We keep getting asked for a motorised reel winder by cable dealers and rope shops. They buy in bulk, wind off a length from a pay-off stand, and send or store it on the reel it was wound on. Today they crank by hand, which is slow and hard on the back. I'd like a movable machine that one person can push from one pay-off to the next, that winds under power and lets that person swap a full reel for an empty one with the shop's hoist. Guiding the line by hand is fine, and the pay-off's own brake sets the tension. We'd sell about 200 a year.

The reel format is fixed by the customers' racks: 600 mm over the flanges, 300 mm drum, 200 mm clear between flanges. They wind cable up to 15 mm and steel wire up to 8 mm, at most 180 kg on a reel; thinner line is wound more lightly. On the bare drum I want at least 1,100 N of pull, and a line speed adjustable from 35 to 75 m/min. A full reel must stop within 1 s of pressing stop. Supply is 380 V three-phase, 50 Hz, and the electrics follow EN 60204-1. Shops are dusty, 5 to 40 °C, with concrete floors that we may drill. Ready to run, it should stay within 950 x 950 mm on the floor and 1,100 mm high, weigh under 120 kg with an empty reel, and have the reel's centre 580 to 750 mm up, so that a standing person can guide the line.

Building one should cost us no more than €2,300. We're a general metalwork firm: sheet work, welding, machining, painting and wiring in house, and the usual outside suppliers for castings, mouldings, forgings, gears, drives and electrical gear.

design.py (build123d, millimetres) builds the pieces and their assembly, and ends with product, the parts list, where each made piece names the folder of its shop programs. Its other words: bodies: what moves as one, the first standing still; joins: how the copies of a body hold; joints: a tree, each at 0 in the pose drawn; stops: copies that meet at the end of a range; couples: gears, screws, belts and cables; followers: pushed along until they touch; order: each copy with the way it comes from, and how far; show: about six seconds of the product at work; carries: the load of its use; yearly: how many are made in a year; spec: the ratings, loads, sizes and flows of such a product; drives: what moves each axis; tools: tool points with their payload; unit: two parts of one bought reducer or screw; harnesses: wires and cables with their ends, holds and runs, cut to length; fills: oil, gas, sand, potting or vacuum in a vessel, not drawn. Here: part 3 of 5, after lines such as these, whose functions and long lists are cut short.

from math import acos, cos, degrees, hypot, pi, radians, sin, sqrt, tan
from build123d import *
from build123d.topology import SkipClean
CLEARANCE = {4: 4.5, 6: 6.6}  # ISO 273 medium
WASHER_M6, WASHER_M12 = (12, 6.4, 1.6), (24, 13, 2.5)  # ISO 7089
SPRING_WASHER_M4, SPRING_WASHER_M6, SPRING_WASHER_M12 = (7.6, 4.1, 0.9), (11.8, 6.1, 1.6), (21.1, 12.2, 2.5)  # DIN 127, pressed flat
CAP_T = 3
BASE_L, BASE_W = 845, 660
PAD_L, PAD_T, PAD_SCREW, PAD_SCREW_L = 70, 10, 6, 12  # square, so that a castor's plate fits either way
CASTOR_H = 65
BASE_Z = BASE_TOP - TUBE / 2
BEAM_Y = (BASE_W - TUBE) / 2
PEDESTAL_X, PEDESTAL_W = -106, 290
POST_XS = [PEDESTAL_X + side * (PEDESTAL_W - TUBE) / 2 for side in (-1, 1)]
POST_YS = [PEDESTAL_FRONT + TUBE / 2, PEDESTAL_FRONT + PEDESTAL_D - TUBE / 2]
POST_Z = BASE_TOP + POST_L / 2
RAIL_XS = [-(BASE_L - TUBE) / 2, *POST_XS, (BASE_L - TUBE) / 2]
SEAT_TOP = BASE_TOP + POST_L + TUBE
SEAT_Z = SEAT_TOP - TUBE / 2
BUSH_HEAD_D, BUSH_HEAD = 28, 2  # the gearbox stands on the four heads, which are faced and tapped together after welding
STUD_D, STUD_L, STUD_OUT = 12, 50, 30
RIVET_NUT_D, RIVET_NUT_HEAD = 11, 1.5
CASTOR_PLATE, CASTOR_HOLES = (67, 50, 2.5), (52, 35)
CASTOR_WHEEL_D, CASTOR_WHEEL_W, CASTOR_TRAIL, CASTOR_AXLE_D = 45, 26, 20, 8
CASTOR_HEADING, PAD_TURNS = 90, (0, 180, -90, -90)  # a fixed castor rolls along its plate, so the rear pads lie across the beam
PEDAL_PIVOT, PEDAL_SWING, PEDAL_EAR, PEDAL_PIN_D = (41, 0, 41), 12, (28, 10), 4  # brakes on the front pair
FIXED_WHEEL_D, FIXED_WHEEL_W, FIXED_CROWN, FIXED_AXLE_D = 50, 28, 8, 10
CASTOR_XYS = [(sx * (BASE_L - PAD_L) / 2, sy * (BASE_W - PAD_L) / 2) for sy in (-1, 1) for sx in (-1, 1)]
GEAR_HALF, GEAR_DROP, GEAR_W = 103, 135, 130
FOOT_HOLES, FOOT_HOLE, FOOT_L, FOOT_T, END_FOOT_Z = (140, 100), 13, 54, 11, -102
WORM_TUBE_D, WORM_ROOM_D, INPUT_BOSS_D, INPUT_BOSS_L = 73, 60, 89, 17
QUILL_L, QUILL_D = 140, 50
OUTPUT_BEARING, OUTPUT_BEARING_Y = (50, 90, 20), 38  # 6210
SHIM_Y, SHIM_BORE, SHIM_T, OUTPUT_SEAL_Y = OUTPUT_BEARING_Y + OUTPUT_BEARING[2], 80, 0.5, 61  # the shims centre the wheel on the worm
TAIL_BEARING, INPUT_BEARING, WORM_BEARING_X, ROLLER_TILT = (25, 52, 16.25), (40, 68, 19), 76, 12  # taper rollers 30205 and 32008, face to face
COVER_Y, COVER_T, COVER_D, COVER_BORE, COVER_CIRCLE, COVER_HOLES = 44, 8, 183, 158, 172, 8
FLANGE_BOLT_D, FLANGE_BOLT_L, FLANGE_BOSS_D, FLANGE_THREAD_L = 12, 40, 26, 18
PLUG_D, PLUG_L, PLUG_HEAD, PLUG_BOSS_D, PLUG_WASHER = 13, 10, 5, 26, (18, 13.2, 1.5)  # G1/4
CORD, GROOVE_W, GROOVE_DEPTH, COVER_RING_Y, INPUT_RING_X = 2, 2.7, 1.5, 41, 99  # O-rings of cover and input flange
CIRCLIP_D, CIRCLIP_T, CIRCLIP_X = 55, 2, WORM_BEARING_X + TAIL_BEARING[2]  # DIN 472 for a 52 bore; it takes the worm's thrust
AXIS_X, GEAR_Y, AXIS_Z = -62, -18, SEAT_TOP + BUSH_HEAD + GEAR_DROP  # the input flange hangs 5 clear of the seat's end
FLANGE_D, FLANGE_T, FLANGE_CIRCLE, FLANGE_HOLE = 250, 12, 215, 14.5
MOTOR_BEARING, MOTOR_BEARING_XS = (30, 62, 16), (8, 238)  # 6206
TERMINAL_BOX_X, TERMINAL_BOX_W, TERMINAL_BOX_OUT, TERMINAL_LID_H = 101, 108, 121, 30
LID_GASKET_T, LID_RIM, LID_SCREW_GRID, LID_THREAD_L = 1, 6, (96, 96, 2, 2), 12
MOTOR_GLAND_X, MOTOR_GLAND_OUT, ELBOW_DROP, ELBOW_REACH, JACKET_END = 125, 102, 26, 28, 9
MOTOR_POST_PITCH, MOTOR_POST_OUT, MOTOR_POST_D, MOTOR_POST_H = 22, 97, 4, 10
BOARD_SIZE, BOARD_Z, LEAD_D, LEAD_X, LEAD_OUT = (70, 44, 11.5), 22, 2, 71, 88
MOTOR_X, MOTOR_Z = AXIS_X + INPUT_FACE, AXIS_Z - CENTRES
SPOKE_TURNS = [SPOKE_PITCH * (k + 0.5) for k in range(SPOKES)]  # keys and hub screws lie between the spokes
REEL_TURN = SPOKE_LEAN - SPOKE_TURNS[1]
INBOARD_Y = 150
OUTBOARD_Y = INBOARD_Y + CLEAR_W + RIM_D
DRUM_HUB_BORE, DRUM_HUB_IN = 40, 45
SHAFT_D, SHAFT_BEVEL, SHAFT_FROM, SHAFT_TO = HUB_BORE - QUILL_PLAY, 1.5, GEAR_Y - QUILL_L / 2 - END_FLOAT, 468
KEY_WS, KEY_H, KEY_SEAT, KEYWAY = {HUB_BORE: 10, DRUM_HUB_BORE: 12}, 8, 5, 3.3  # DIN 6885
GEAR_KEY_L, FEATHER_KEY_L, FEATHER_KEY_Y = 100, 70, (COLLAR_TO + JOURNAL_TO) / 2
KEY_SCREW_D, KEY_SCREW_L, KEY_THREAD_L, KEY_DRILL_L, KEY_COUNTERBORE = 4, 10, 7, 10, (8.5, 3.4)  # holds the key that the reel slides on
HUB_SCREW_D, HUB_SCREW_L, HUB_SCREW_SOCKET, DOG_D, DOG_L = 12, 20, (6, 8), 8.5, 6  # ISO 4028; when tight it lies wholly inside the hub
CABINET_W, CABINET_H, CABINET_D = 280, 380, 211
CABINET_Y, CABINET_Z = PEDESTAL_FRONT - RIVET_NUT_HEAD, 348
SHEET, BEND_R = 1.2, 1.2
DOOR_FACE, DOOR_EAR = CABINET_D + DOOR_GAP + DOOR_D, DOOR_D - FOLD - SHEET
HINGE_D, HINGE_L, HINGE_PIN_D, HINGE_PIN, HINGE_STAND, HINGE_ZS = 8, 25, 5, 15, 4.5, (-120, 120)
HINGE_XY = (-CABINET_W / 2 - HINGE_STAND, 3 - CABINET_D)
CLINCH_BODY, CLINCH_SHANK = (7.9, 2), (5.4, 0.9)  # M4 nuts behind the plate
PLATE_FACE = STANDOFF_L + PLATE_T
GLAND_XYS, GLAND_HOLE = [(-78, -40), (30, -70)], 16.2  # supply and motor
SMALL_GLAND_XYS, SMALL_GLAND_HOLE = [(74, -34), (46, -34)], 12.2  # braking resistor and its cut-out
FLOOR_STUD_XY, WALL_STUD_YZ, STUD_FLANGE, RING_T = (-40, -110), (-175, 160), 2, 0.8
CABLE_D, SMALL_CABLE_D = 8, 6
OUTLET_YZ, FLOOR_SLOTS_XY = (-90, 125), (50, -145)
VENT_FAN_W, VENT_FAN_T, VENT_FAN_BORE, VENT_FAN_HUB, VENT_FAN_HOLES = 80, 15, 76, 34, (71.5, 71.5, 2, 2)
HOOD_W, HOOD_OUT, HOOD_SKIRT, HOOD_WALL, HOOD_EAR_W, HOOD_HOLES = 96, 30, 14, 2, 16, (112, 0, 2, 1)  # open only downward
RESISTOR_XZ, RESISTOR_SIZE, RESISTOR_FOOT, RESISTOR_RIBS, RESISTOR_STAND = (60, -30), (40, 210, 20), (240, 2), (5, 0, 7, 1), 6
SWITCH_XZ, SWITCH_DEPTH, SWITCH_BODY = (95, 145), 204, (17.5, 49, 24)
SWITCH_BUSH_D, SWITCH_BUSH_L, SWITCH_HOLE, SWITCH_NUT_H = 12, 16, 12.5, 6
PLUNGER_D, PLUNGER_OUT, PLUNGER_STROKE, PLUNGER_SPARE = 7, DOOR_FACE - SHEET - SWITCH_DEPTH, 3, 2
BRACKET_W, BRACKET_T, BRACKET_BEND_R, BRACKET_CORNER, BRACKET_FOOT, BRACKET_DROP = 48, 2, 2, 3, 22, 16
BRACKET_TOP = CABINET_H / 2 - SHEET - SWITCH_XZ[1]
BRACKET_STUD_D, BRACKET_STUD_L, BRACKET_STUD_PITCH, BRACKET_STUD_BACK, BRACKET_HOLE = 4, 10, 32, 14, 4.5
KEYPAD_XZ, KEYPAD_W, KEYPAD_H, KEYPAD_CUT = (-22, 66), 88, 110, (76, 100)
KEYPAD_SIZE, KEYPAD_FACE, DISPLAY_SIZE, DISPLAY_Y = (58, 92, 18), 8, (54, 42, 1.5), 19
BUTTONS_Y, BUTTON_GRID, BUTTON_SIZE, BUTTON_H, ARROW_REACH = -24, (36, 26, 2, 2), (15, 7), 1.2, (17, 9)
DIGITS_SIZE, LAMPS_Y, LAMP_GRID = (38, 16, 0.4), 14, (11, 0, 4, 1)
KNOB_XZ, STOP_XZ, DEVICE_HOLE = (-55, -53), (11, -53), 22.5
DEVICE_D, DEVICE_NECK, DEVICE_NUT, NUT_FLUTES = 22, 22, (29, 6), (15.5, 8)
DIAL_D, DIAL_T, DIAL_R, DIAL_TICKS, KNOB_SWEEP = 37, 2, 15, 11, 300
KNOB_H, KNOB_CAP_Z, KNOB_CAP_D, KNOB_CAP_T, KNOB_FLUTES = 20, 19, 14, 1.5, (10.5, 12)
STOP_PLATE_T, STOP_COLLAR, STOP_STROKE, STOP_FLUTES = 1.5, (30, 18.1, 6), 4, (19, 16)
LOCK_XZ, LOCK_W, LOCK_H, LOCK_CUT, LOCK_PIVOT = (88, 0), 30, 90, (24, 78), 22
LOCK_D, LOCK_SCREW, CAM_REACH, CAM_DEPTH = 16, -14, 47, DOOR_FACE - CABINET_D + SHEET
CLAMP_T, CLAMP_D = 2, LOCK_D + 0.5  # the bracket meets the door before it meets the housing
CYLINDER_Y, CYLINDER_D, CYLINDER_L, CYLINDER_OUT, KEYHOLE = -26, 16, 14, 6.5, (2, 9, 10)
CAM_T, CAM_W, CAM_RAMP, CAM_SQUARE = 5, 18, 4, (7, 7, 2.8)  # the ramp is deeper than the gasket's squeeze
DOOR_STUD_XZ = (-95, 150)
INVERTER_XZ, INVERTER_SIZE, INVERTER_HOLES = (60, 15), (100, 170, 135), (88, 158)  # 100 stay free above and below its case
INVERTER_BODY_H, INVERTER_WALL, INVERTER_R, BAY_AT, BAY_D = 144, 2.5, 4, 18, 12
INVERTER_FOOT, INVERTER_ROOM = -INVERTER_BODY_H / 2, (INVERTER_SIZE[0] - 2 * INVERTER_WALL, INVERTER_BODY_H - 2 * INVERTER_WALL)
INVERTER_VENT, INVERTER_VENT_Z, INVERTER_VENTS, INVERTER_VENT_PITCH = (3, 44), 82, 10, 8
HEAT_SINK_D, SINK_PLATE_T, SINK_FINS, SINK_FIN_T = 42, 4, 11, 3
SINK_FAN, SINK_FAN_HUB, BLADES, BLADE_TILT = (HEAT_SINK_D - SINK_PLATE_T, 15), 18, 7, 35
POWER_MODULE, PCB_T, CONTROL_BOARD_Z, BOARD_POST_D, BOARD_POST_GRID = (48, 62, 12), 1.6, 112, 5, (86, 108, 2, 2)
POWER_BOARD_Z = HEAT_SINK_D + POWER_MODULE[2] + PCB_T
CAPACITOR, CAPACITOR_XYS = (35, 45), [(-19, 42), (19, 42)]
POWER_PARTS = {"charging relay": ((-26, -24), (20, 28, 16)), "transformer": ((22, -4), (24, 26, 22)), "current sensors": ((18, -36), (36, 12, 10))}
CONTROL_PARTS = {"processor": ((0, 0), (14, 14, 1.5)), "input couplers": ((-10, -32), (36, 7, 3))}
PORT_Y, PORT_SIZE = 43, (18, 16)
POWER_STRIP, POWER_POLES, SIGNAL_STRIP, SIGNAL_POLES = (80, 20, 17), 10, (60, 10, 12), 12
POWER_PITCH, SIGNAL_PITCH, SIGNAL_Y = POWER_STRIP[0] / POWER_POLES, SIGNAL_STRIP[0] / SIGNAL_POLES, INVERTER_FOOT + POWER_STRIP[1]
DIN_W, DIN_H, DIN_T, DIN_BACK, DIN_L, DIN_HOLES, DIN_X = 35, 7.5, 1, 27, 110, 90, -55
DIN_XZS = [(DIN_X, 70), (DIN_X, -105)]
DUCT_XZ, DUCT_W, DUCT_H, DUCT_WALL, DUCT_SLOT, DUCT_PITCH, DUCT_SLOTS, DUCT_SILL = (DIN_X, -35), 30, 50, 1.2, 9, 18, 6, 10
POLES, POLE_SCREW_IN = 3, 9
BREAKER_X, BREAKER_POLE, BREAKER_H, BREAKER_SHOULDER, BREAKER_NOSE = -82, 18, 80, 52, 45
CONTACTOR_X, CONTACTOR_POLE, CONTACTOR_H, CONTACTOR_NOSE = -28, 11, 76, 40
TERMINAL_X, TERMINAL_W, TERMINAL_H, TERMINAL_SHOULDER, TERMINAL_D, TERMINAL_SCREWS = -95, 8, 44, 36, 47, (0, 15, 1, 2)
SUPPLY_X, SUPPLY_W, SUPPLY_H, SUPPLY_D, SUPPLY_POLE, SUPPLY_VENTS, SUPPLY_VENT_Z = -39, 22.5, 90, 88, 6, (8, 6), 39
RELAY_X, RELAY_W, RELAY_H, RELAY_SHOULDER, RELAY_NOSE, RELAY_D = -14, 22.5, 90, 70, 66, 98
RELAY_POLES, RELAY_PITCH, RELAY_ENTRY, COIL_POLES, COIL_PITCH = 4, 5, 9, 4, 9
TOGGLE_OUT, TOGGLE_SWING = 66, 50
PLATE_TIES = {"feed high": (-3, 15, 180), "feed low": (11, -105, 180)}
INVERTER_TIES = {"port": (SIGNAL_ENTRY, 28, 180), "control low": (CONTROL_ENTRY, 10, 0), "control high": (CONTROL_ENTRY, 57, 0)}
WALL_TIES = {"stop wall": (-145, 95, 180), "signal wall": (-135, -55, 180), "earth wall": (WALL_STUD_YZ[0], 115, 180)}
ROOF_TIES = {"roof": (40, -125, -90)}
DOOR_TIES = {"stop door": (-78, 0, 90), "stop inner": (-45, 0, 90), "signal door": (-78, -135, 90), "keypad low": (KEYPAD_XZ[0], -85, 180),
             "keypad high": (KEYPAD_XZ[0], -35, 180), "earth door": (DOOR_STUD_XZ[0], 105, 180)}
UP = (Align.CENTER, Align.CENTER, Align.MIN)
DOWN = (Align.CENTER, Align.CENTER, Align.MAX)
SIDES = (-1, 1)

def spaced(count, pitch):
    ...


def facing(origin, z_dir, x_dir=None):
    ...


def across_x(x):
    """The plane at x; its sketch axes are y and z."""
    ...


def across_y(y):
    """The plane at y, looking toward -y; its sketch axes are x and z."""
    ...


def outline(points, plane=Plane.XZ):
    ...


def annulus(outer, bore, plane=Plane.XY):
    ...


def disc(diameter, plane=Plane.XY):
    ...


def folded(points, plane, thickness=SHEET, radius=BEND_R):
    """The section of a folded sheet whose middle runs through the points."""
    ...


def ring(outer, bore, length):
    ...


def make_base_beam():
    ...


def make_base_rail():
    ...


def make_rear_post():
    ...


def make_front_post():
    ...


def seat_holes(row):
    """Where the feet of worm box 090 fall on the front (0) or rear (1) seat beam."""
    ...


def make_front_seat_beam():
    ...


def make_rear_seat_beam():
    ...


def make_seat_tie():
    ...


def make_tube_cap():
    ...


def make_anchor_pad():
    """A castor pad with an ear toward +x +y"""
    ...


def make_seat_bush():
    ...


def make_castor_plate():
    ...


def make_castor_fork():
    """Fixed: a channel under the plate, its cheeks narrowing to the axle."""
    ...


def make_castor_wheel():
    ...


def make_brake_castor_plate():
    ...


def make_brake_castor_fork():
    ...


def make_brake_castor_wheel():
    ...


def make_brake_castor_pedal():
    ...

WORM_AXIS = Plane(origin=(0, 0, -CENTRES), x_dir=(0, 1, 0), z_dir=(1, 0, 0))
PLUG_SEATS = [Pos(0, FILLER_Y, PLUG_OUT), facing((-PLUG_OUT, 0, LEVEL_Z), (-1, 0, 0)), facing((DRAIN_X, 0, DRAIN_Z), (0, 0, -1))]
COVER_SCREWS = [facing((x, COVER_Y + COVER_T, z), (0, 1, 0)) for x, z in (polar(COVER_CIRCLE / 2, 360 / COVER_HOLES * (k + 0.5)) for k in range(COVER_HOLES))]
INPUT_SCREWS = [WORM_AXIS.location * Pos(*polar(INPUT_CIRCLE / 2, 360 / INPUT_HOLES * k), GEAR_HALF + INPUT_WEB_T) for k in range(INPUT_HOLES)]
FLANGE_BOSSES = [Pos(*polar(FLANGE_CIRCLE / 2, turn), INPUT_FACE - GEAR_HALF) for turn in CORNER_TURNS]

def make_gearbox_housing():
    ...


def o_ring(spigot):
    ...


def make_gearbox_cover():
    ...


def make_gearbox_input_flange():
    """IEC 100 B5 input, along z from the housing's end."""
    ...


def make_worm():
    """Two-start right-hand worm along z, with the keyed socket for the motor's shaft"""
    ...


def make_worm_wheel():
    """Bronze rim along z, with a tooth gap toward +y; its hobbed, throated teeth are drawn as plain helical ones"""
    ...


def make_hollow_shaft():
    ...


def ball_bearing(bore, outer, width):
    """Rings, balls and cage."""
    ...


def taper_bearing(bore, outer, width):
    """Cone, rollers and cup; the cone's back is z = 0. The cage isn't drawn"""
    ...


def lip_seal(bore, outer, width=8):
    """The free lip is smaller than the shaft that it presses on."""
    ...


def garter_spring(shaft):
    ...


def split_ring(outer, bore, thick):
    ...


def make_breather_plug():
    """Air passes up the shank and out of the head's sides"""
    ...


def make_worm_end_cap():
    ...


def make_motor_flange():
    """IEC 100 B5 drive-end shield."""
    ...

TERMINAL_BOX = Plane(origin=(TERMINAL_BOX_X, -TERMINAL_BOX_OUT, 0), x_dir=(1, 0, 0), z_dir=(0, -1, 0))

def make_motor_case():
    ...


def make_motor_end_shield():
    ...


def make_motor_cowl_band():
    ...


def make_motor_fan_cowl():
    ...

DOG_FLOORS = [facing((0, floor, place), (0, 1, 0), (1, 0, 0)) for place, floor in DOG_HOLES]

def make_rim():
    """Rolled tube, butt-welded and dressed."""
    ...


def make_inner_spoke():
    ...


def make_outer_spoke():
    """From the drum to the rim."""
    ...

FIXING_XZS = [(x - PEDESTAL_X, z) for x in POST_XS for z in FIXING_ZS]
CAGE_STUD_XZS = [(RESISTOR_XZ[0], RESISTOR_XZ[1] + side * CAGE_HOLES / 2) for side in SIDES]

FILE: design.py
# ---------------------------------------------------------------- Door switch; its shoulder is z = 0, the door lies toward +z, y is up

BRACKET_STUDS = [facing((x, BRACKET_TOP, -BRACKET_STUD_BACK), (0, -1, 0), (0, 0, 1)) for x in spaced(2, BRACKET_STUD_PITCH)]


def make_switch_bracket():
    mid, level = BRACKET_T / 2, BRACKET_TOP - BRACKET_T / 2
    with BuildPart() as bracket:
        extrude(folded([(-BRACKET_DROP, mid), (level, mid), (level, -BRACKET_FOOT)], Plane.YZ, BRACKET_T, BRACKET_BEND_R), BRACKET_W / 2, both=True)
        edges = bracket.edges()
        fillet(edges.filter_by(Axis.Z).group_by(Axis.Y)[0] + edges.filter_by(Axis.Y).group_by(Axis.Z)[0], BRACKET_CORNER)
        Hole(SWITCH_HOLE / 2)
        with Locations(BRACKET_STUDS):
            Hole(BRACKET_HOLE / 2)
    return bracket.part


def make_door_switch():
    width, height, depth = SWITCH_BODY
    with BuildPart() as switch:
        with BuildSketch():
            RectangleRounded(width, height, 3)
        extrude(amount=-depth)
        extrude(annulus(SWITCH_BUSH_D, PLUNGER_D + 0.1), SWITCH_BUSH_L)  # M12 x 1
        with Locations([facing((-width / 2, y, 5 - depth), (-1, 0, 0)) for y in spaced(2, height / 3)]):  # terminal screws
            Hole(3, 4)
    return switch.part


def make_door_switch_plunger():
    with BuildPart() as plunger:
        extrude(disc(PLUNGER_D, Plane.XY.offset(PLUNGER_SPARE)), PLUNGER_OUT - PLUNGER_SPARE)
        fillet(plunger.edges().sort_by(Axis.Z)[-1], 2)
    return plunger.part


def make_door_switch_nut():
    with BuildPart() as nut:
        add(hex_blank(HEXAGON[SWITCH_BUSH_D][0], SWITCH_NUT_H))
        Hole(SWITCH_BUSH_D / 2)
    return nut.part


# ---------------------------------------------------------------- Door fittings; the door's face is z = 0, y is up


def make_keypad_holder():
    width, height = KEYPAD_CUT
    with BuildPart() as holder:
        with BuildSketch():
            RectangleRounded(KEYPAD_W, KEYPAD_H, 2)
        extrude(amount=2.5)
        with BuildSketch():
            RectangleRounded(64, KEYPAD_H + 4, 4)
        extrude(amount=6, taper=15)
        Box(width - 0.2, height - 0.2, 18, align=DOWN)
        for side in SIDES:  # catches behind the door
            extrude(outline([(side * (width / 2 - 1), -SHEET), (side * (width / 2 + 0.6), -SHEET), (side * (width / 2 - 1), -9)]), 12, both=True)
        with Locations((0, 0, KEYPAD_FACE)):
            Box(*KEYPAD_SIZE, align=DOWN, mode=Mode.SUBTRACT)
        Box(22, 20, 18, align=DOWN, mode=Mode.SUBTRACT)
    return holder.part


def make_keypad():
    buttons = Plane((0, BUTTONS_Y, KEYPAD_FACE))
    across, up = ARROW_REACH
    with BuildPart() as keypad:
        with Locations((0, 0, KEYPAD_FACE)):
            Box(*KEYPAD_SIZE, align=DOWN)
        chamfer(keypad.edges().group_by(Axis.Z)[-1], 1)
        with Locations((0, DISPLAY_Y, KEYPAD_FACE)):
            Box(*DISPLAY_SIZE, align=DOWN, mode=Mode.SUBTRACT)
        with BuildSketch(buttons):  # pockets of the four corner buttons
            with GridLocations(*BUTTON_GRID):
                SlotOverall(*BUTTON_SIZE)
        extrude(amount=-BUTTON_H, mode=Mode.SUBTRACT)
        with BuildSketch(buttons):  # the cross of arrow keys between them
            with Locations((-across, 0), (across, 0), (0, -up), (0, up)):
                SlotOverall(12, 9)
        extrude(amount=BUTTON_H)
        with Locations((0, 0, KEYPAD_FACE - KEYPAD_SIZE[2])):  # RJ45 socket
            Box(*PORT_SIZE, 8, align=DOWN)
    return keypad.part


def make_keypad_button():
    with BuildPart() as button:
        with BuildSketch():
            SlotOverall(*BUTTON_SIZE)
        extrude(amount=BUTTON_H, both=True)
        fillet(button.edges().group_by(Axis.Z)[-1], 0.6)
    return button.part


def make_keypad_display():
    with BuildPart() as display:
        Box(*DISPLAY_SIZE, align=DOWN)
        Box(*DIGITS_SIZE, align=DOWN, mode=Mode.SUBTRACT)
        with Locations((0, LAMPS_Y)), GridLocations(*LAMP_GRID):  # status lamps
            Cylinder(1.5, 0.4, align=DOWN, mode=Mode.SUBTRACT)
    return display.part


def panel_device(bezel, height):
    """22 device: bezel and M22 x 1 neck."""
    with BuildPart() as device:
        Cylinder(bezel / 2, height, align=UP)
        Cylinder(DEVICE_D / 2, DEVICE_NECK, align=DOWN)
    return device.part


def make_device_nut():
    with BuildPart() as nut:
        extrude(annulus(DEVICE_NUT[0], DEVICE_D), DEVICE_NUT[1])
        with PolarLocations(*NUT_FLUTES):
            Hole(2)
    return nut.part


def make_potentiometer():
    with BuildPart() as pot:
        add(panel_device(DIAL_D, DIAL_T))
        with Locations((0, 0, DIAL_T)), PolarLocations(DIAL_R, DIAL_TICKS, 90 - KNOB_SWEEP / 2, KNOB_SWEEP, endpoint=True):  # scale
            Box(4, 0.8, 0.6, mode=Mode.SUBTRACT)
        with Locations((0, 0, -DEVICE_NECK)):  # terminals
            Box(16, 12, 14, align=DOWN)
        Cylinder(3.05, 24, mode=Mode.SUBTRACT)
    return pot.part


def make_speed_knob():
    with BuildPart() as knob:
        revolve(outline([(0, -12), (3, -12), (3, 2.5), (12, 2.5), (12, 5), (10, 7), (9.5, KNOB_H), (0, KNOB_H)]), Axis.Z)
        extrude(disc(KNOB_CAP_D, Plane.XY.offset(KNOB_CAP_Z)), KNOB_CAP_T, mode=Mode.SUBTRACT)
        with Locations((0, 0, KNOB_H)), PolarLocations(*KNOB_FLUTES):
            Cylinder(1.4, 12, align=DOWN, mode=Mode.SUBTRACT)
    return knob.part


def make_knob_cap():
    with BuildPart() as cap:
        Cylinder(KNOB_CAP_D / 2, KNOB_CAP_T, align=UP)
        with Locations((0, KNOB_CAP_D / 2, KNOB_CAP_T)):  # pointer
            Box(0.8, 10, 0.6, mode=Mode.SUBTRACT)
    return cap.part


def make_stop_switch():
    with BuildPart() as switch:
        add(panel_device(38, STOP_PLATE_T))
        extrude(annulus(24, 20.8, Plane.XY.offset(3 - DEVICE_NECK)), 2, mode=Mode.SUBTRACT)  # for the contact block's catch
        extrude(disc(STOP_COLLAR[1]), 8 + STOP_STROKE, both=True, mode=Mode.SUBTRACT)
    return switch.part


def make_stop_collar():
    with BuildPart() as collar:
        add(ring(*STOP_COLLAR))
        chamfer(collar.edges().group_by(Axis.Z)[-1].sort_by(SortBy.RADIUS)[-1], 1)
    return collar.part


def make_stop_contact_block():
    """Clips over the neck's end"""
    with BuildPart() as block:
        with Locations((0, 0, 8)):
            Box(30, 40, 32, align=DOWN)
        revolve(outline([(0, 0), (11, 0), (11, 3), (10.4, 3), (11, 5), (11, 8), (0, 8)]), Axis.Z, mode=Mode.SUBTRACT)
    return block.part


def make_stop_button():
    under = STOP_PLATE_T + STOP_COLLAR[2] + STOP_STROKE
    with BuildPart() as button:
        revolve(outline([(0, -8), (9, -8), (9, under), (16, under), (18, under + 1), (18, under + 7), (0, under + 9)]), Axis.Z)
        fillet(button.edges().filter_by(GeomType.CIRCLE).sort_by(Axis.Z)[-1], 2.5)
        extrude(annulus(24, 20, Plane.XY.offset(under + 7)), 3, mode=Mode.SUBTRACT)
        with Locations((0, 0, under)), PolarLocations(*STOP_FLUTES):  # grip to twist it free
            Cylinder(1.8, 12, align=UP, mode=Mode.SUBTRACT)
    return button.part


def make_lock_housing():
    with BuildPart() as housing:
        with BuildSketch():
            SlotOverall(LOCK_H, LOCK_W, rotation=90)
        extrude(amount=4)
        fillet(housing.edges().group_by(Axis.Z)[-1], 2)
        with BuildSketch():
            SlotOverall(LOCK_CUT[1] - 0.2, LOCK_CUT[0] - 0.2, rotation=90)
        extrude(amount=-LOCK_D)
        with Locations((0, LOCK_SCREW, -LOCK_D)):  # M4
            Cylinder(2, 9, align=UP, mode=Mode.SUBTRACT)
        with Locations((0, CYLINDER_Y, CYLINDER_OUT)):
            Hole(CYLINDER_D / 2, CYLINDER_L)
        with Locations((0, LOCK_PIVOT)):
            Hole(5.05)
    return housing.part


def make_lock_cylinder():
    with BuildPart() as cylinder:
        Cylinder(CYLINDER_D / 2, CYLINDER_L, align=DOWN)
        fillet(cylinder.edges().sort_by(Axis.Z)[-1], 1)
        Box(*KEYHOLE, align=DOWN, mode=Mode.SUBTRACT)
    return cylinder.part


def make_lock_handle():
    with BuildPart() as handle:
        with BuildSketch(Plane.XY.offset(4.1)):
            with Locations((0, -14)):
                RectangleRounded(18, 48, 7)
        extrude(amount=3.5)
        fillet(handle.edges().group_by(Axis.Z)[-1], 1.5)
        with Locations((0, 0, -CAM_DEPTH)):  # spindle with a square for the cam
            Cylinder(5, CAM_DEPTH + 5, align=UP)
            Box(*CAM_SQUARE, align=DOWN)
            Cylinder(2, 14, mode=Mode.SUBTRACT)
    return handle.part


def make_lock_cam():
    with BuildPart() as cam:
        with BuildSketch():
            with Locations((CAM_REACH, 0)):
                RectangleRounded(CAM_REACH + CAM_W / 2, CAM_W, 5, align=(Align.MAX, Align.CENTER))
        extrude(amount=-CAM_T)
        extrude(outline([(-CAM_W / 2, 0), (0, 0), (-CAM_W / 2, -CAM_RAMP)], across_x(20)), 30, dir=(1, 0, 0), mode=Mode.SUBTRACT)  # the ramp draws the door onto its gasket
        Box(*CAM_SQUARE, align=DOWN, mode=Mode.SUBTRACT)
        Hole(CLEARANCE[4] / 2)
    return cam.part


def make_lock_bracket():
    with BuildPart() as bracket:
        Box(LOCK_W, 24, CLAMP_D - SHEET + CLAMP_T, align=DOWN)
        Box(LOCK_W - 2 * CLAMP_T, 24, CLAMP_D - SHEET, align=DOWN, mode=Mode.SUBTRACT)
        Hole(CLEARANCE[4] / 2)
    return bracket.part


# ---------------------------------------------------------------- Switchgear; the mounting plate's face is z = 0, y is up


SINK_FAN_SEAT = facing((0, INVERTER_FOOT, HEAT_SINK_D - SINK_FAN[0] / 2), (0, 1, 0), (1, 0, 0))
POWER_STRIP_SEAT, SIGNAL_STRIP_SEAT = Pos(0, INVERTER_FOOT, POWER_BOARD_Z), Pos(0, SIGNAL_Y, CONTROL_BOARD_Z)
FROM_EDGE = (Align.CENTER, Align.MIN, Align.MIN)


def make_inverter():
    """The case, open toward the heat sink, with a niche for the terminals and the keypad's bay."""
    width, _, depth = INVERTER_SIZE
    with BuildPart() as inverter:
        with BuildSketch(Plane.XY.offset(HEAT_SINK_D)):
            RectangleRounded(width, INVERTER_BODY_H, INVERTER_R)
        extrude(amount=depth - HEAT_SINK_D)
        Box(*INVERTER_ROOM, depth - INVERTER_WALL, align=UP, mode=Mode.SUBTRACT)
        for wall, mode in ((INVERTER_WALL, Mode.ADD), (0, Mode.SUBTRACT)):
            with Locations(POWER_STRIP_SEAT):
                Box(POWER_STRIP[0] + 2 * wall, POWER_STRIP[1] + wall, depth - POWER_BOARD_Z, align=FROM_EDGE, mode=mode)
            with Locations((0, BAY_AT, depth)):
                Box(KEYPAD_SIZE[0] + 2 * wall, KEYPAD_SIZE[1] + 2 * wall, BAY_D + wall, align=DOWN, mode=mode)
        with Locations(SIGNAL_STRIP_SEAT):
            Box(*SIGNAL_STRIP[:2], depth, align=FROM_EDGE, mode=Mode.SUBTRACT)
        with Locations((0, PORT_Y)):
            Box(*PORT_SIZE, depth, align=UP, mode=Mode.SUBTRACT)
        with BuildSketch(across_y(INVERTER_BODY_H / 2), across_x(width / 2)):  # vents
            with Locations((0, INVERTER_VENT_Z)), GridLocations(INVERTER_VENT_PITCH, 0, INVERTER_VENTS, 1):
                Rectangle(*INVERTER_VENT)
        extrude(amount=INVERTER_WALL, both=True, mode=Mode.SUBTRACT)
    return inverter.part


def make_inverter_heat_sink():
    width, height, _ = INVERTER_SIZE
    with BuildPart() as sink:
        Box(width, height, SINK_PLATE_T, align=UP)
        with GridLocations(*INVERTER_HOLES, 2, 2):
            Hole(CLEARANCE[4] / 2)
        with GridLocations((width - SINK_FIN_T) / (SINK_FINS - 1), 0, SINK_FINS, 1):
            Box(SINK_FIN_T, INVERTER_BODY_H, HEAT_SINK_D, align=UP)
        with Locations((0, 0, HEAT_SINK_D)):
            Box(width, INVERTER_BODY_H, SINK_PLATE_T, align=DOWN)
        with Locations(SINK_FAN_SEAT):
            Box(SINK_FAN[0], SINK_FAN[0], 2 * SINK_FAN[1], align=UP, mode=Mode.SUBTRACT)
    return sink.part


def impeller(diameter, hub, depth):
    """Hub and slanted blades about z = 0."""
    with BuildPart() as wheel:
        with PolarLocations((diameter + hub) / 4, BLADES):
            Box((diameter - hub) / 2 + depth / 2, 1.2 * depth, 1, rotation=(BLADE_TILT, 0, 0))
        Cylinder(diameter / 2, depth, mode=Mode.INTERSECT)
        Cylinder(hub / 2, depth)
    return wheel.part


def make_inverter_fan():
    """Blows up between the fins; frame and impeller are one body"""
    size, depth = SINK_FAN
    with BuildPart() as fan:
        Box(size, size, depth, align=UP)
        Hole(size / 2 - 1.5)
        with Locations((0, 0, depth / 2)):
            add(impeller(size - 2, SINK_FAN_HUB, depth / 3))
    return fan.part


def make_inverter_power_module():
    """Rectifier and six transistors on one base."""
    with BuildPart() as module:
        Box(*POWER_MODULE, align=UP)
        fillet(module.edges().filter_by(Axis.Z), INVERTER_R)
    return module.part


def make_inverter_power_board():
    with BuildPart() as board:
        Box(*INVERTER_ROOM, PCB_T, align=DOWN)
        for place, size in POWER_PARTS.values():
            with Locations(place):
                Box(*size, align=UP)
    return board.part


def make_inverter_capacitor():
    with BuildPart() as capacitor:
        Cylinder(CAPACITOR[0] / 2, CAPACITOR[1], align=UP)
        fillet(capacitor.edges().filter_by(GeomType.CIRCLE), 1.5)
    return capacitor.part


def make_inverter_control_board():
    """Stands on four posts over the power board."""
    with BuildPart() as board:
        with Locations((0, POWER_STRIP[1] / 2)):
            Box(INVERTER_ROOM[0], INVERTER_ROOM[1] - POWER_STRIP[1], PCB_T, align=DOWN)
            with GridLocations(*BOARD_POST_GRID):
                Cylinder(BOARD_POST_D / 2, CONTROL_BOARD_Z - POWER_BOARD_Z, align=DOWN)
        for place, size in CONTROL_PARTS.values():
            with Locations(place):
                Box(*size, align=UP)
        with Locations((0, PORT_Y)):  # RJ45 socket
            Box(*PORT_SIZE, INVERTER_SIZE[2] - BAY_D - CONTROL_BOARD_Z, align=UP)
    return board.part


def terminal_strip(size, poles):
    """Wires enter at y = 0; each pole has its screw in a well."""
    length, width, height = size
    with BuildPart() as strip:
        Box(*size, align=FROM_EDGE)
        with Locations((0, width / 2, height)), GridLocations(length / poles, 0, poles, 1):
            Hole(0.35 * length / poles, height / 3)
    return strip.part


def make_din_rail():
    """EN 60715, 35 x 7.5."""
    back, lip = DIN_BACK / 2, DIN_H - DIN_T
    half = [(back, 0), (back, lip), (DIN_W / 2, lip), (DIN_W / 2, DIN_H), (back - DIN_T, DIN_H), (back - DIN_T, DIN_T)]
    with BuildPart() as rail:
        extrude(outline(half + [(-y, z) for y, z in reversed(half)], Plane.YZ), DIN_L / 2, both=True)
        with GridLocations(DIN_HOLES, 0, 2, 1):
            Hole(CLEARANCE[4] / 2)
    return rail.part


def rail_device(width, height, shoulder, nose, depth):
    """A housing whose foot clips over the 35 rail."""
    edge = DIN_W / 2
    half = [(edge, DIN_H), (edge, DIN_H - DIN_T), (edge - 0.6, DIN_H - DIN_T), (edge + 0.5, 3), (height / 2, 3), (height / 2, shoulder), (nose / 2, shoulder), (nose / 2, depth)]
    with BuildPart() as device:
        extrude(outline(half + [(-y, z) for y, z in reversed(half)], Plane.YZ), width / 2, both=True)
    return device.part


def make_breaker():
    with BuildPart() as breaker:
        add(rail_device(POLES * BREAKER_POLE, BREAKER_H, BREAKER_SHOULDER, BREAKER_NOSE, TOGGLE_OUT + 6))
        with Locations((0, 0, BREAKER_SHOULDER)), GridLocations(BREAKER_POLE, BREAKER_H - 2 * POLE_SCREW_IN, POLES, 2):
            Hole(3.5, 6)
        with Locations((0, 0, TOGGLE_OUT - 6)):
            Box(46.2, 22, 12, align=UP, mode=Mode.SUBTRACT)
        with Locations(facing((0, 0, TOGGLE_OUT), (1, 0, 0))):
            Cylinder(1.5, 50)
    return breaker.part


def make_breaker_toggle():
    with BuildPart() as toggle:
        with BuildSketch(Plane.YZ):
            Circle(5)
            Rectangle(17, 5, rotation=90 - TOGGLE_SWING / 2, align=(Align.MIN, Align.CENTER))
            Circle(1.55, mode=Mode.SUBTRACT)
        extrude(amount=23, both=True)
    return toggle.part


def make_contactor():
    shoulder, depth = 62, 86
    with BuildPart() as contactor:
        add(rail_device(45, CONTACTOR_H, shoulder, CONTACTOR_NOSE, depth))
        with Locations((0, 0, shoulder)), GridLocations(CONTACTOR_POLE, CONTACTOR_H - 2 * POLE_SCREW_IN, POLES, 2):
            Hole(3.5, 6)
        with Locations((0, CONTACTOR_NOSE / 2 - 6, depth)), GridLocations(COIL_PITCH, 0, COIL_POLES, 1):  # screws of the coil and of the mirror contact
            Hole(3, 4)
        with Locations((0, 0, depth)):  # the armature's window
            Box(14, 8, 4, mode=Mode.SUBTRACT)
    return contactor.part


def make_control_supply():
    """Mains enters below and 24 V leaves above."""
    with BuildPart() as supply:
        add(rail_device(SUPPLY_W, SUPPLY_H, SUPPLY_D, SUPPLY_H - 24, SUPPLY_D + 4))
        for side, poles in zip(SIDES, (2, 3)):
            with Locations((0, side * (SUPPLY_H / 2 - 6), SUPPLY_D)), GridLocations(2 * SUPPLY_POLE / (poles - 1), 0, poles, 1):
                Hole(2, 5)
            with Locations([(0, side * SUPPLY_H / 2, SUPPLY_VENT_Z + z) for z in spaced(*SUPPLY_VENTS)]):  # vents
                Box(SUPPLY_W - 6, 3, 2.5, mode=Mode.SUBTRACT)
    return supply.part


def make_safety_relay():
    """Two tiers of terminals: supply and outputs behind, stop loop and feedback loop in front."""
    with BuildPart() as relay:
        add(rail_device(RELAY_W, RELAY_H, RELAY_SHOULDER, RELAY_NOSE, RELAY_D))
        with Locations((0, RELAY_H / 2 - 6, RELAY_SHOULDER), (0, RELAY_NOSE / 2 - 6, RELAY_D)), GridLocations(RELAY_PITCH, 0, RELAY_POLES, 1):
            Hole(1.8, 5)
        with Locations((0, 0, RELAY_D)):  # the delay's setting screw
            Hole(3, 1)
    return relay.part


def make_terminal():
    with BuildPart() as terminal:
        add(rail_device(TERMINAL_W - 0.2, TERMINAL_H, TERMINAL_SHOULDER, 26, TERMINAL_D))
        with Locations((0, 0, TERMINAL_D)), GridLocations(*TERMINAL_SCREWS):
            Hole(2.2, 8)
    return terminal.part


def make_end_clamp():
    with BuildPart() as clamp:
        add(rail_device(TERMINAL_W - 0.2, TERMINAL_H, 18, 22, TERMINAL_SHOULDER))
        with Locations((0, 0, TERMINAL_SHOULDER)):
            Hole(2.2, 8)
    return clamp.part


def make_wire_duct():
    """Slotted duct, as long as the rails; its fingers end in a bead for the lid."""
    outer, inner = DUCT_W / 2, DUCT_W / 2 - DUCT_WALL
    half = [(outer, 0), (outer, DUCT_H - 3), (outer + 0.6, DUCT_H - 2.4), (outer, DUCT_H), (inner, DUCT_H), (inner, DUCT_WALL)]
    with BuildPart() as duct:
        extrude(outline(half + [(-y, z) for y, z in reversed(half)], Plane.YZ), DIN_L / 2, both=True)
        with Locations((0, 0, DUCT_SILL)), GridLocations(DUCT_PITCH, 0, DUCT_SLOTS, 1):
            Box(DUCT_SLOT, 2 * DUCT_W, DUCT_H, align=UP, mode=Mode.SUBTRACT)
        with GridLocations(DIN_HOLES, 0, 2, 1):
            Hole(CLEARANCE[4] / 2)
    return duct.part


def make_duct_lid():
    bead = DUCT_W / 2 + 0.6
    half = [(bead, 0), (bead, -2.4), (DUCT_W / 2, -3), (bead, -5), (bead + DUCT_WALL, -5), (bead + DUCT_WALL, DUCT_WALL)]
    with BuildPart() as lid:
        extrude(outline(half + [(-y, z) for y, z in reversed(half)], Plane.YZ), DIN_L / 2, both=True)
    return lid.part


# ---------------------------------------------------------------- Standard parts

HEXAGON = {4: (7, 2.8, 3.2), 6: (10, 4, 5.2), 12: (18, 7.5, 10.8), 16: (22, 0, 5)}  # across flats, bolt head, nut
SOCKET_HEADS = {6: (10, 6, 5, 0.6), 8: (13, 8, 6, 0.8)}  # ISO 4762: diameter, height, key, edge
PAN_HEADS = {4: (8, 3.1), 6: (12, 4.6)}  # ISO 7045: diameter, height
GLAND_SIZES = {12: (15, 16.7, 12, 22), 16: (19, 21.2, 15.2, 25)}  # across flats, cap, neck, height
SMALL_GLAND_NUT = (17, 5)


def hexagon(flats, plane=Plane.XY):
    with BuildSketch(plane) as section:
        RegularPolygon(flats / 2, 6, major_radius=False)
    return section.sketch


def hex_blank(flats, height):
    corner = flats / sqrt(3)
    with BuildPart() as blank:
        Cylinder(corner + 0.1, height, align=UP)
        chamfer(blank.edges().filter_by(GeomType.CIRCLE), flats / 14)
        extrude(hexagon(flats), height, mode=Mode.INTERSECT)
    return blank.part


def hex_bolt(size, length):
    with BuildPart() as bolt:
        add(hex_blank(*HEXAGON[size][:2]))
        Cylinder(size / 2, length, align=DOWN)
    return bolt.part


def hex_nut(size):
    with BuildPart() as nut:
        add(hex_blank(HEXAGON[size][0], HEXAGON[size][2]))
        Hole(size / 2)
    return nut.part


def lock_nut(size):
    """Nut with a nylon insert."""
    flats, _, height = HEXAGON[size]
    with BuildPart() as nut:
        add(hex_nut(size))
        with Locations((0, 0, height)):
            Cone(0.47 * flats, 0.4 * flats, 1.8, align=UP)
        Hole(size / 2)
    return nut.part


def make_castor_bolt():
    """Its spring washer is captive."""
    with BuildPart() as bolt:
        add(hex_bolt(PAD_SCREW, PAD_SCREW_L))
        extrude(disc(SPRING_WASHER_M6[0]), -SPRING_WASHER_M6[2])
    return bolt.part


def make_plate_nut():
    with BuildPart() as nut:
        extrude(disc(CLINCH_BODY[0]), CLINCH_BODY[1])
        extrude(disc(CLINCH_SHANK[0]), -CLINCH_SHANK[1])
        Hole(2)
    return nut.part


def socket_screw(size, length, head, height, key, edge):
    with BuildPart() as screw:
        Cylinder(head / 2, height, align=UP)
        fillet(screw.edges().sort_by(Axis.Z)[-1], edge)
        extrude(hexagon(key, Plane.XY.offset(height)), -0.6 * height, mode=Mode.SUBTRACT)
        Cylinder(size / 2, length, align=DOWN)
    return screw.part


def pan_screw(size, length):
    head, height = PAN_HEADS[size]
    with BuildPart() as screw:
        Cylinder(head / 2, height, align=UP)
        fillet(screw.edges().sort_by(Axis.Z)[-1], 0.4 * size)
        with Locations((0, 0, height)):
            Box(size, size / 5, height, mode=Mode.SUBTRACT)
            Box(size / 5, size, height, mode=Mode.SUBTRACT)
        Cylinder(size / 2, length, align=DOWN)
    return screw.part

def make_hub_screw():
    """The dog's end is z = 0."""
    with BuildPart() as screw:
        Cylinder(DOG_D / 2, DOG_L, align=UP)
        chamfer(screw.edges().sort_by(Axis.Z)[0], 0.4)
        extrude(disc(HUB_SCREW_D, Plane.XY.offset(DOG_L)), HUB_SCREW_L - DOG_L)
        chamfer(screw.edges().sort_by(Axis.Z)[-1], 1)
        extrude(hexagon(HUB_SCREW_SOCKET[0], Plane.XY.offset(HUB_SCREW_L)), -HUB_SCREW_SOCKET[1], mode=Mode.SUBTRACT)
    return screw.part


def parallel_key(length, width, height=KEY_H):
    with BuildPart() as key:
        with BuildSketch():
            SlotOverall(length, width)
        extrude(amount=height)
    return key.part


def make_feather_key():
    with BuildPart() as key:
        add(parallel_key(FEATHER_KEY_L, KEY_WS[DRUM_HUB_BORE]))
        with Locations((0, 0, KEY_H)):
            CounterBoreHole(CLEARANCE[KEY_SCREW_D] / 2, KEY_COUNTERBORE[0] / 2, KEY_COUNTERBORE[1])
    return key.part


def make_rivet_nut():
    with BuildPart() as nut:
        Cylinder(7.5, RIVET_NUT_HEAD, align=UP)
        Cylinder(RIVET_NUT_D / 2, 15, align=DOWN)
        Hole(4)
    return nut.part


def make_earth_stud():
    with BuildPart() as stud:
        Cylinder(6, STUD_FLANGE, align=UP)
        Cylinder(3, 14, align=UP)
    return stud.part


def cable_gland(size, cable):
    flats, cap, neck, height = GLAND_SIZES[size]
    with BuildPart() as gland:
        revolve(outline([(0, 0), (neck / 2, 0), (neck / 2, 5.5), (cap / 2, 5.5), (cap / 2, height - 6), (neck / 2, height), (0, height)]), Axis.Z)
        Cylinder(size / 2, 8, align=DOWN)
        extrude(hexagon(flats), 3.5)
        Hole(cable / 2)
    return gland.part


def make_small_gland_nut():
    with BuildPart() as nut:
        add(hex_blank(*SMALL_GLAND_NUT))
        Hole(6)  # M12 x 1.5
    return nut.part


def make_motor_gland():
    """Right-angle gland; the cable leaves along +x."""
    outlet = across_x(0).shift_origin((0, 0, ELBOW_DROP))
    with BuildPart() as gland:
        Cylinder(11, ELBOW_DROP + 7, align=UP)
        fillet(gland.edges().sort_by(Axis.Z)[-1], 3)
        Cylinder(8, 6, align=DOWN)
        extrude(disc(13, outlet), ELBOW_REACH)
        fillet(gland.edges().sort_by(Axis.X)[-1], 2)
        extrude(disc(CABLE_D, outlet), ELBOW_REACH, mode=Mode.SUBTRACT)
        Cylinder(6, 12, mode=Mode.SUBTRACT)
        extrude(disc(18, Plane.XY.offset(2)), ELBOW_DROP + 3, mode=Mode.SUBTRACT)
    return gland.part


def make_tie_mount():
    with BuildPart() as mount:
        Box(20, 20, 1.5, align=UP)
        Box(9, 9, 5, align=UP)
        with Locations((0, 0, 1.5)):
            Box(9, 5, 2, align=UP, mode=Mode.SUBTRACT)
    return mount.part


# ---------------------------------------------------------------- Places

GEARBOX = Pos(AXIS_X, GEAR_Y, AXIS_Z)
WORM = GEARBOX * WORM_AXIS.location
OUTPUT_SIDES = [GEARBOX * facing((0, 0, 0), (0, side, 0), (1, 0, 0)) for side in SIDES]
MOTOR = Pos(MOTOR_X, GEAR_Y, MOTOR_Z)
MOTOR_LID = MOTOR * TERMINAL_BOX.offset(LID_GASKET_T).location
MOTOR_BOARD = MOTOR * TERMINAL_BOX.location * Pos(0, BOARD_Z, MOTOR_POST_OUT - TERMINAL_BOX_OUT)
FLANGE_BOLTS = [WORM * Pos(0, 0, GEAR_HALF + FLANGE_T) * boss for boss in FLANGE_BOSSES]
FEET = [Pos(PEDESTAL_X + x, POST_YS[row] + y, SEAT_TOP + BUSH_HEAD) for row in (0, 1) for x, y in seat_holes(row)]
FLIP = Rot(180, 0, 0)
UPRIGHT = Rot(0, -90, 0)
TUBE_ENDS = [facing((s * (BASE_L / 2 - CAP_T), t * BEAM_Y, BASE_Z), (s, 0, 0), (0, 1, 0)) for t in SIDES for s in SIDES]
TUBE_ENDS += [facing((PEDESTAL_X + s * (PEDESTAL_W / 2 - CAP_T), y, SEAT_Z), (s, 0, 0), (0, 1, 0)) for y in POST_YS for s in SIDES]
FORKS = [Pos(x, y) * Rot(0, 0, CASTOR_HEADING) for x, y in CASTOR_XYS]
PADS = [Pos(x, y, CASTOR_H) * Rot(0, 0, turn) for (x, y), turn in zip(CASTOR_XYS, PAD_TURNS)]
ANCHOR_PADS = [pad * Pos(0, 0, PAD_T) * FLIP if k % 2 else pad for k, pad in enumerate(PADS)]  # the right ones are turned over, so that their ears point inward too
CASTOR_BOLTS = [pad * Pos(0, 0, -CASTOR_PLATE[2]) * hole * FLIP for pad in PADS for hole in GridLocations(*CASTOR_HOLES, 2, 2)]
AXLES = [fork * facing((CASTOR_TRAIL, 0, CASTOR_WHEEL_D / 2), (0, 1, 0)) for fork in FORKS[:2]]
AXLES += [fork * facing((0, 0, FIXED_WHEEL_D / 2), (0, 1, 0)) for fork in FORKS[2:]]

REEL = Pos(AXIS_X, 0, AXIS_Z) * Rot(0, -REEL_TURN, 0) * facing((0, 0, 0), (0, 1, 0), (1, 0, 0))
INBOARD, OUTBOARD = REEL * Pos(0, 0, INBOARD_Y), REEL * Pos(0, 0, OUTBOARD_Y)
RAYS = [flange * Rot(0, 0, turn) * Rot(0, 90, 0) for flange in (INBOARD, OUTBOARD) for turn in SPOKE_TURNS]
HUB_SCREWS = [REEL * floor for floor in DOG_FLOORS]
SHAFT_CAP = REEL * Pos(0, 0, SHAFT_FROM) * FLIP

CABINET = Pos(PEDESTAL_X, CABINET_Y, CABINET_Z)
BACK, PLATE, DOOR = (CABINET * across_y(-depth).location for depth in (0, PLATE_FACE, DOOR_FACE))
HINGES = [CABINET * Pos(*HINGE_XY, z) for z in HINGE_ZS]
KEYPAD, KNOB, STOP, LOCK = (DOOR * Pos(*place) for place in (KEYPAD_XZ, KNOB_XZ, STOP_XZ, LOCK_XZ))
KEYPAD_BUTTONS = [KEYPAD * Pos(0, BUTTONS_Y, KEYPAD_FACE) * place for place in GridLocations(*BUTTON_GRID)]
SWITCH = BACK * Pos(*SWITCH_XZ, SWITCH_DEPTH)
INVERTER = PLATE * Pos(*INVERTER_XZ)
SUPPLY, RELAY = (PLATE * Pos(x, DIN_XZS[1][1]) for x in (SUPPLY_X, RELAY_X))
RESISTOR = BACK * Pos(*RESISTOR_XZ) * Rot(0, 180, 0)
BREAKER, CONTACTOR = (PLATE * Pos(x, DIN_XZS[0][1]) for x in (BREAKER_X, CONTACTOR_X))
TERMINALS, END_CLAMPS = ([PLATE * Pos(TERMINAL_X + k * TERMINAL_W, DIN_XZS[1][1]) for k in row] for row in (range(5), (-1, 5)))
DUCT = PLATE * Pos(*DUCT_XZ)
GLANDS, SMALL_GLANDS = ([CABINET * Pos(x, y, -CABINET_H / 2) * FLIP for x, y in places] for places in (GLAND_XYS, SMALL_GLAND_XYS))
LEFT_WALL = CABINET * across_x(SHEET - CABINET_W / 2).location
VENT_FAN = LEFT_WALL * Pos(*OUTLET_YZ)
AIR_INLET = CABINET * Pos(*FLOOR_SLOTS_XY, SHEET - CABINET_H / 2)
VENT_STUDS, FILTER_STUDS = ([place * hole for hole in GridLocations(*VENT_FAN_HOLES)] for place in (VENT_FAN, AIR_INLET))
AIR_OUTLET = VENT_FAN * Pos(0, 0, -SHEET) * Rot(0, 180, 0)
HOOD_STUDS, CAGE_STUDS = [AIR_OUTLET * hole for hole in GridLocations(*HOOD_HOLES)], [BACK * Pos(x, z) * FLIP for x, z in CAGE_STUD_XZS]
EARTH_STUDS = [CABINET * Pos(*FLOOR_STUD_XY, SHEET - CABINET_H / 2), LEFT_WALL * Pos(*WALL_STUD_YZ), DOOR * Pos(*DOOR_STUD_XZ, -SHEET) * FLIP]
TIE_FACES = [("Mounting plate-1", PLATE, Rot(), PLATE_TIES),
             ("Inverter-1", INVERTER * facing((-INVERTER_SIZE[0] / 2, 0, 0), (-1, 0, 0), (0, 0, 1)), Rot(), INVERTER_TIES),
             ("Cabinet shell-1", LEFT_WALL, Rot(), WALL_TIES),
             ("Cabinet roof-1", CABINET * Pos(0, 0, CABINET_H / 2 - SHEET), FLIP, ROOF_TIES),
             ("Door-1", DOOR * Pos(0, 0, -SHEET), FLIP, DOOR_TIES)]
TIE_MOUNTS = {name: face * Pos(x, y) * Rot(0, 0, turn) * side for _, face, side, places in TIE_FACES for name, (x, y, turn) in places.items()}

if __name__ == "__main__":
    base_beam, base_rail, front_post, rear_post, seat_tie = make_base_beam(), make_base_rail(), make_front_post(), make_rear_post(), make_seat_tie()
    tube_cap, anchor_pad, seat_bush, rivet_nut = make_tube_cap(), make_anchor_pad(), make_seat_bush(), make_rivet_nut()
    rim, inner_spoke, outer_spoke = make_rim(), make_inner_spoke(), make_outer_spoke()
    output_bearing, motor_bearing, output_seal = ball_bearing(*OUTPUT_BEARING), ball_bearing(*MOTOR_BEARING), lip_seal(*OUTPUT_BEARING[:2])
    castor_bolt, flange_bolt, nut_m12, washer_m12 = make_castor_bolt(), hex_bolt(FLANGE_BOLT_D, FLANGE_BOLT_L), hex_nut(12), ring(*WASHER_M12)
    socket_m6, oil_plug, cabinet_screw = socket_screw(6, 18, *SOCKET_HEADS[6]), socket_screw(PLUG_D, PLUG_L, 20, PLUG_HEAD, 8, 1), socket_screw(8, 20, *SOCKET_HEADS[8])
    short_screw_m4, screw_m4, long_screw_m4, screw_m6, lock_nut_m4 = pan_screw(4, 6), pan_screw(4, 8), pan_screw(4, 16), pan_screw(6, 10), lock_nut(4)
    terminal, gland, tie_mount, nut_m4 = make_terminal(), cable_gland(16, CABLE_D), make_tie_mount(), hex_nut(4)

    assembly = Compound(children=[
        *[Pos(0, side * BEAM_Y, BASE_Z) * base_beam for side in SIDES],  # Base beam
        *[Pos(x, 0, BASE_Z) * Rot(0, 0, 90) * base_rail for x in RAIL_XS],  # Base rail
        *[Pos(x, POST_YS[0], POST_Z) * Rot(0, 0, 90) * UPRIGHT * front_post for x in POST_XS],  # Front post
        *[Pos(x, POST_YS[1], POST_Z) * Rot(0, 0, -90) * UPRIGHT * rear_post for x in POST_XS],  # Rear post
        Pos(PEDESTAL_X, POST_YS[0], SEAT_Z) * make_front_seat_beam(),  # Front seat beam-1
        Pos(PEDESTAL_X, POST_YS[1], SEAT_Z) * make_rear_seat_beam(),  # Rear seat beam-1
        *[Pos(x, sum(POST_YS) / 2, SEAT_Z) * Rot(0, 0, 90) * seat_tie for x in POST_XS],  # Seat tie
        *[end * tube_cap for end in TUBE_ENDS],  # Tube cap
        *[pad * anchor_pad for pad in ANCHOR_PADS],  # Anchor pad
        *[foot * seat_bush for foot in FEET],  # Seat bush
        *[BACK * Pos(x, z, -RIVET_NUT_HEAD) * rivet_nut for x, z in FIXING_XZS],  # Rivet nut

        *[Pos(x, y) * make_brake_castor_plate() for x, y in CASTOR_XYS[:2]],  # Brake castor plate
        *[fork * make_brake_castor_fork() for fork in FORKS[:2]],  # Brake castor fork
        *[axle * make_brake_castor_wheel() for axle in AXLES[:2]],  # Brake castor wheel
        *[fork * Pos(PEDAL_PIVOT) * make_brake_castor_pedal() for fork in FORKS[:2]],  # Brake castor pedal
        *[fork * make_castor_plate() for fork in FORKS[2:]],  # Castor plate
        *[fork * make_castor_fork() for fork in FORKS[2:]],  # Castor fork
        *[axle * make_castor_wheel() for axle in AXLES[2:]],  # Castor wheel
        *[place * Pos(0, 0, SPRING_WASHER_M6[2]) * castor_bolt for place in CASTOR_BOLTS],  # Castor bolt

        GEARBOX * make_gearbox_housing(),  # Gearbox housing-1
        GEARBOX * make_gearbox_cover(),  # Gearbox cover-1
        WORM * Pos(0, 0, GEAR_HALF) * make_gearbox_input_flange(),  # Gearbox input flange-1
        *[GEARBOX * place * socket_m6 for place in COVER_SCREWS + INPUT_SCREWS],  # Gearbox screw
        *[GEARBOX * seat * ring(*PLUG_WASHER) for seat in PLUG_SEATS],  # Plug washer
        GEARBOX * PLUG_SEATS[0] * Pos(0, 0, PLUG_WASHER[2]) * make_breather_plug(),  # Breather plug-1
        *[GEARBOX * seat * Pos(0, 0, PLUG_WASHER[2]) * oil_plug for seat in PLUG_SEATS[1:]],  # Oil plug
        WORM * make_worm(),  # Worm-1
        OUTPUT_SIDES[1] * make_worm_wheel(),  # Worm wheel-1
        REEL * Pos(0, 0, GEAR_Y) * make_hollow_shaft(),  # Hollow shaft-1
        *[side * Pos(0, 0, OUTPUT_BEARING_Y) * output_bearing for side in OUTPUT_SIDES],  # Output bearing
        *[side * Pos(0, 0, SHIM_Y) * ring(OUTPUT_BEARING[1], SHIM_BORE, SHIM_T) for side in OUTPUT_SIDES],  # Output shim
        *[side * Pos(0, 0, OUTPUT_SEAL_Y) * output_seal for side in OUTPUT_SIDES],  # Output seal
        *[side * Pos(0, 0, OUTPUT_SEAL_Y) * garter_spring(QUILL_D) for side in OUTPUT_SIDES],  # Output seal garter
        WORM * FLIP * Pos(0, 0, WORM_BEARING_X) * taper_bearing(*TAIL_BEARING),  # Worm tail bearing-1
        WORM * Pos(0, 0, WORM_BEARING_X) * taper_bearing(*INPUT_BEARING),  # Worm input bearing-1
        WORM * FLIP * Pos(0, 0, CIRCLIP_X) * split_ring(CIRCLIP_D, 45, CIRCLIP_T),  # Worm circlip-1
        WORM * FLIP * Pos(0, 0, CIRCLIP_X + CIRCLIP_T) * make_worm_end_cap(),  # Worm end cap-1
        OUTPUT_SIDES[1] * Pos(0, 0, COVER_RING_Y) * o_ring(COVER_BORE),  # Cover O-ring-1
        WORM * Pos(0, 0, INPUT_RING_X) * o_ring(INPUT_BEARING[1]),  # Input O-ring-1
        WORM * Pos(0, 0, GEAR_HALF) * lip_seal(INPUT_BEARING[0], WORM_ROOM_D),  # Input seal-1
        WORM * Pos(0, 0, GEAR_HALF) * garter_spring(INPUT_BEARING[0]),  # Input seal garter-1
        *[foot * Pos(0, 0, STUD_OUT) * ring(STUD_D, 0, -STUD_L) for foot in FEET],  # Seat stud
        *[foot * Pos(0, 0, FOOT_T) * washer_m12 for foot in FEET],  # Seat washer
        *[foot * Pos(0, 0, FOOT_T + WASHER_M12[2]) * split_ring(*SPRING_WASHER_M12) for foot in FEET],  # Seat lock washer
        *[foot * Pos(0, 0, FOOT_T + WASHER_M12[2] + SPRING_WASHER_M12[2]) * nut_m12 for foot in FEET],  # Seat nut

        MOTOR * make_motor_case(),  # Motor case-1
        MOTOR * make_motor_flange(),  # Motor flange-1
        MOTOR * make_motor_end_shield(),  # Motor end shield-1
        MOTOR * make_motor_cowl_band(),  # Motor cowl band-1
        MOTOR * make_motor_fan_cowl(),  # Motor fan cowl-1
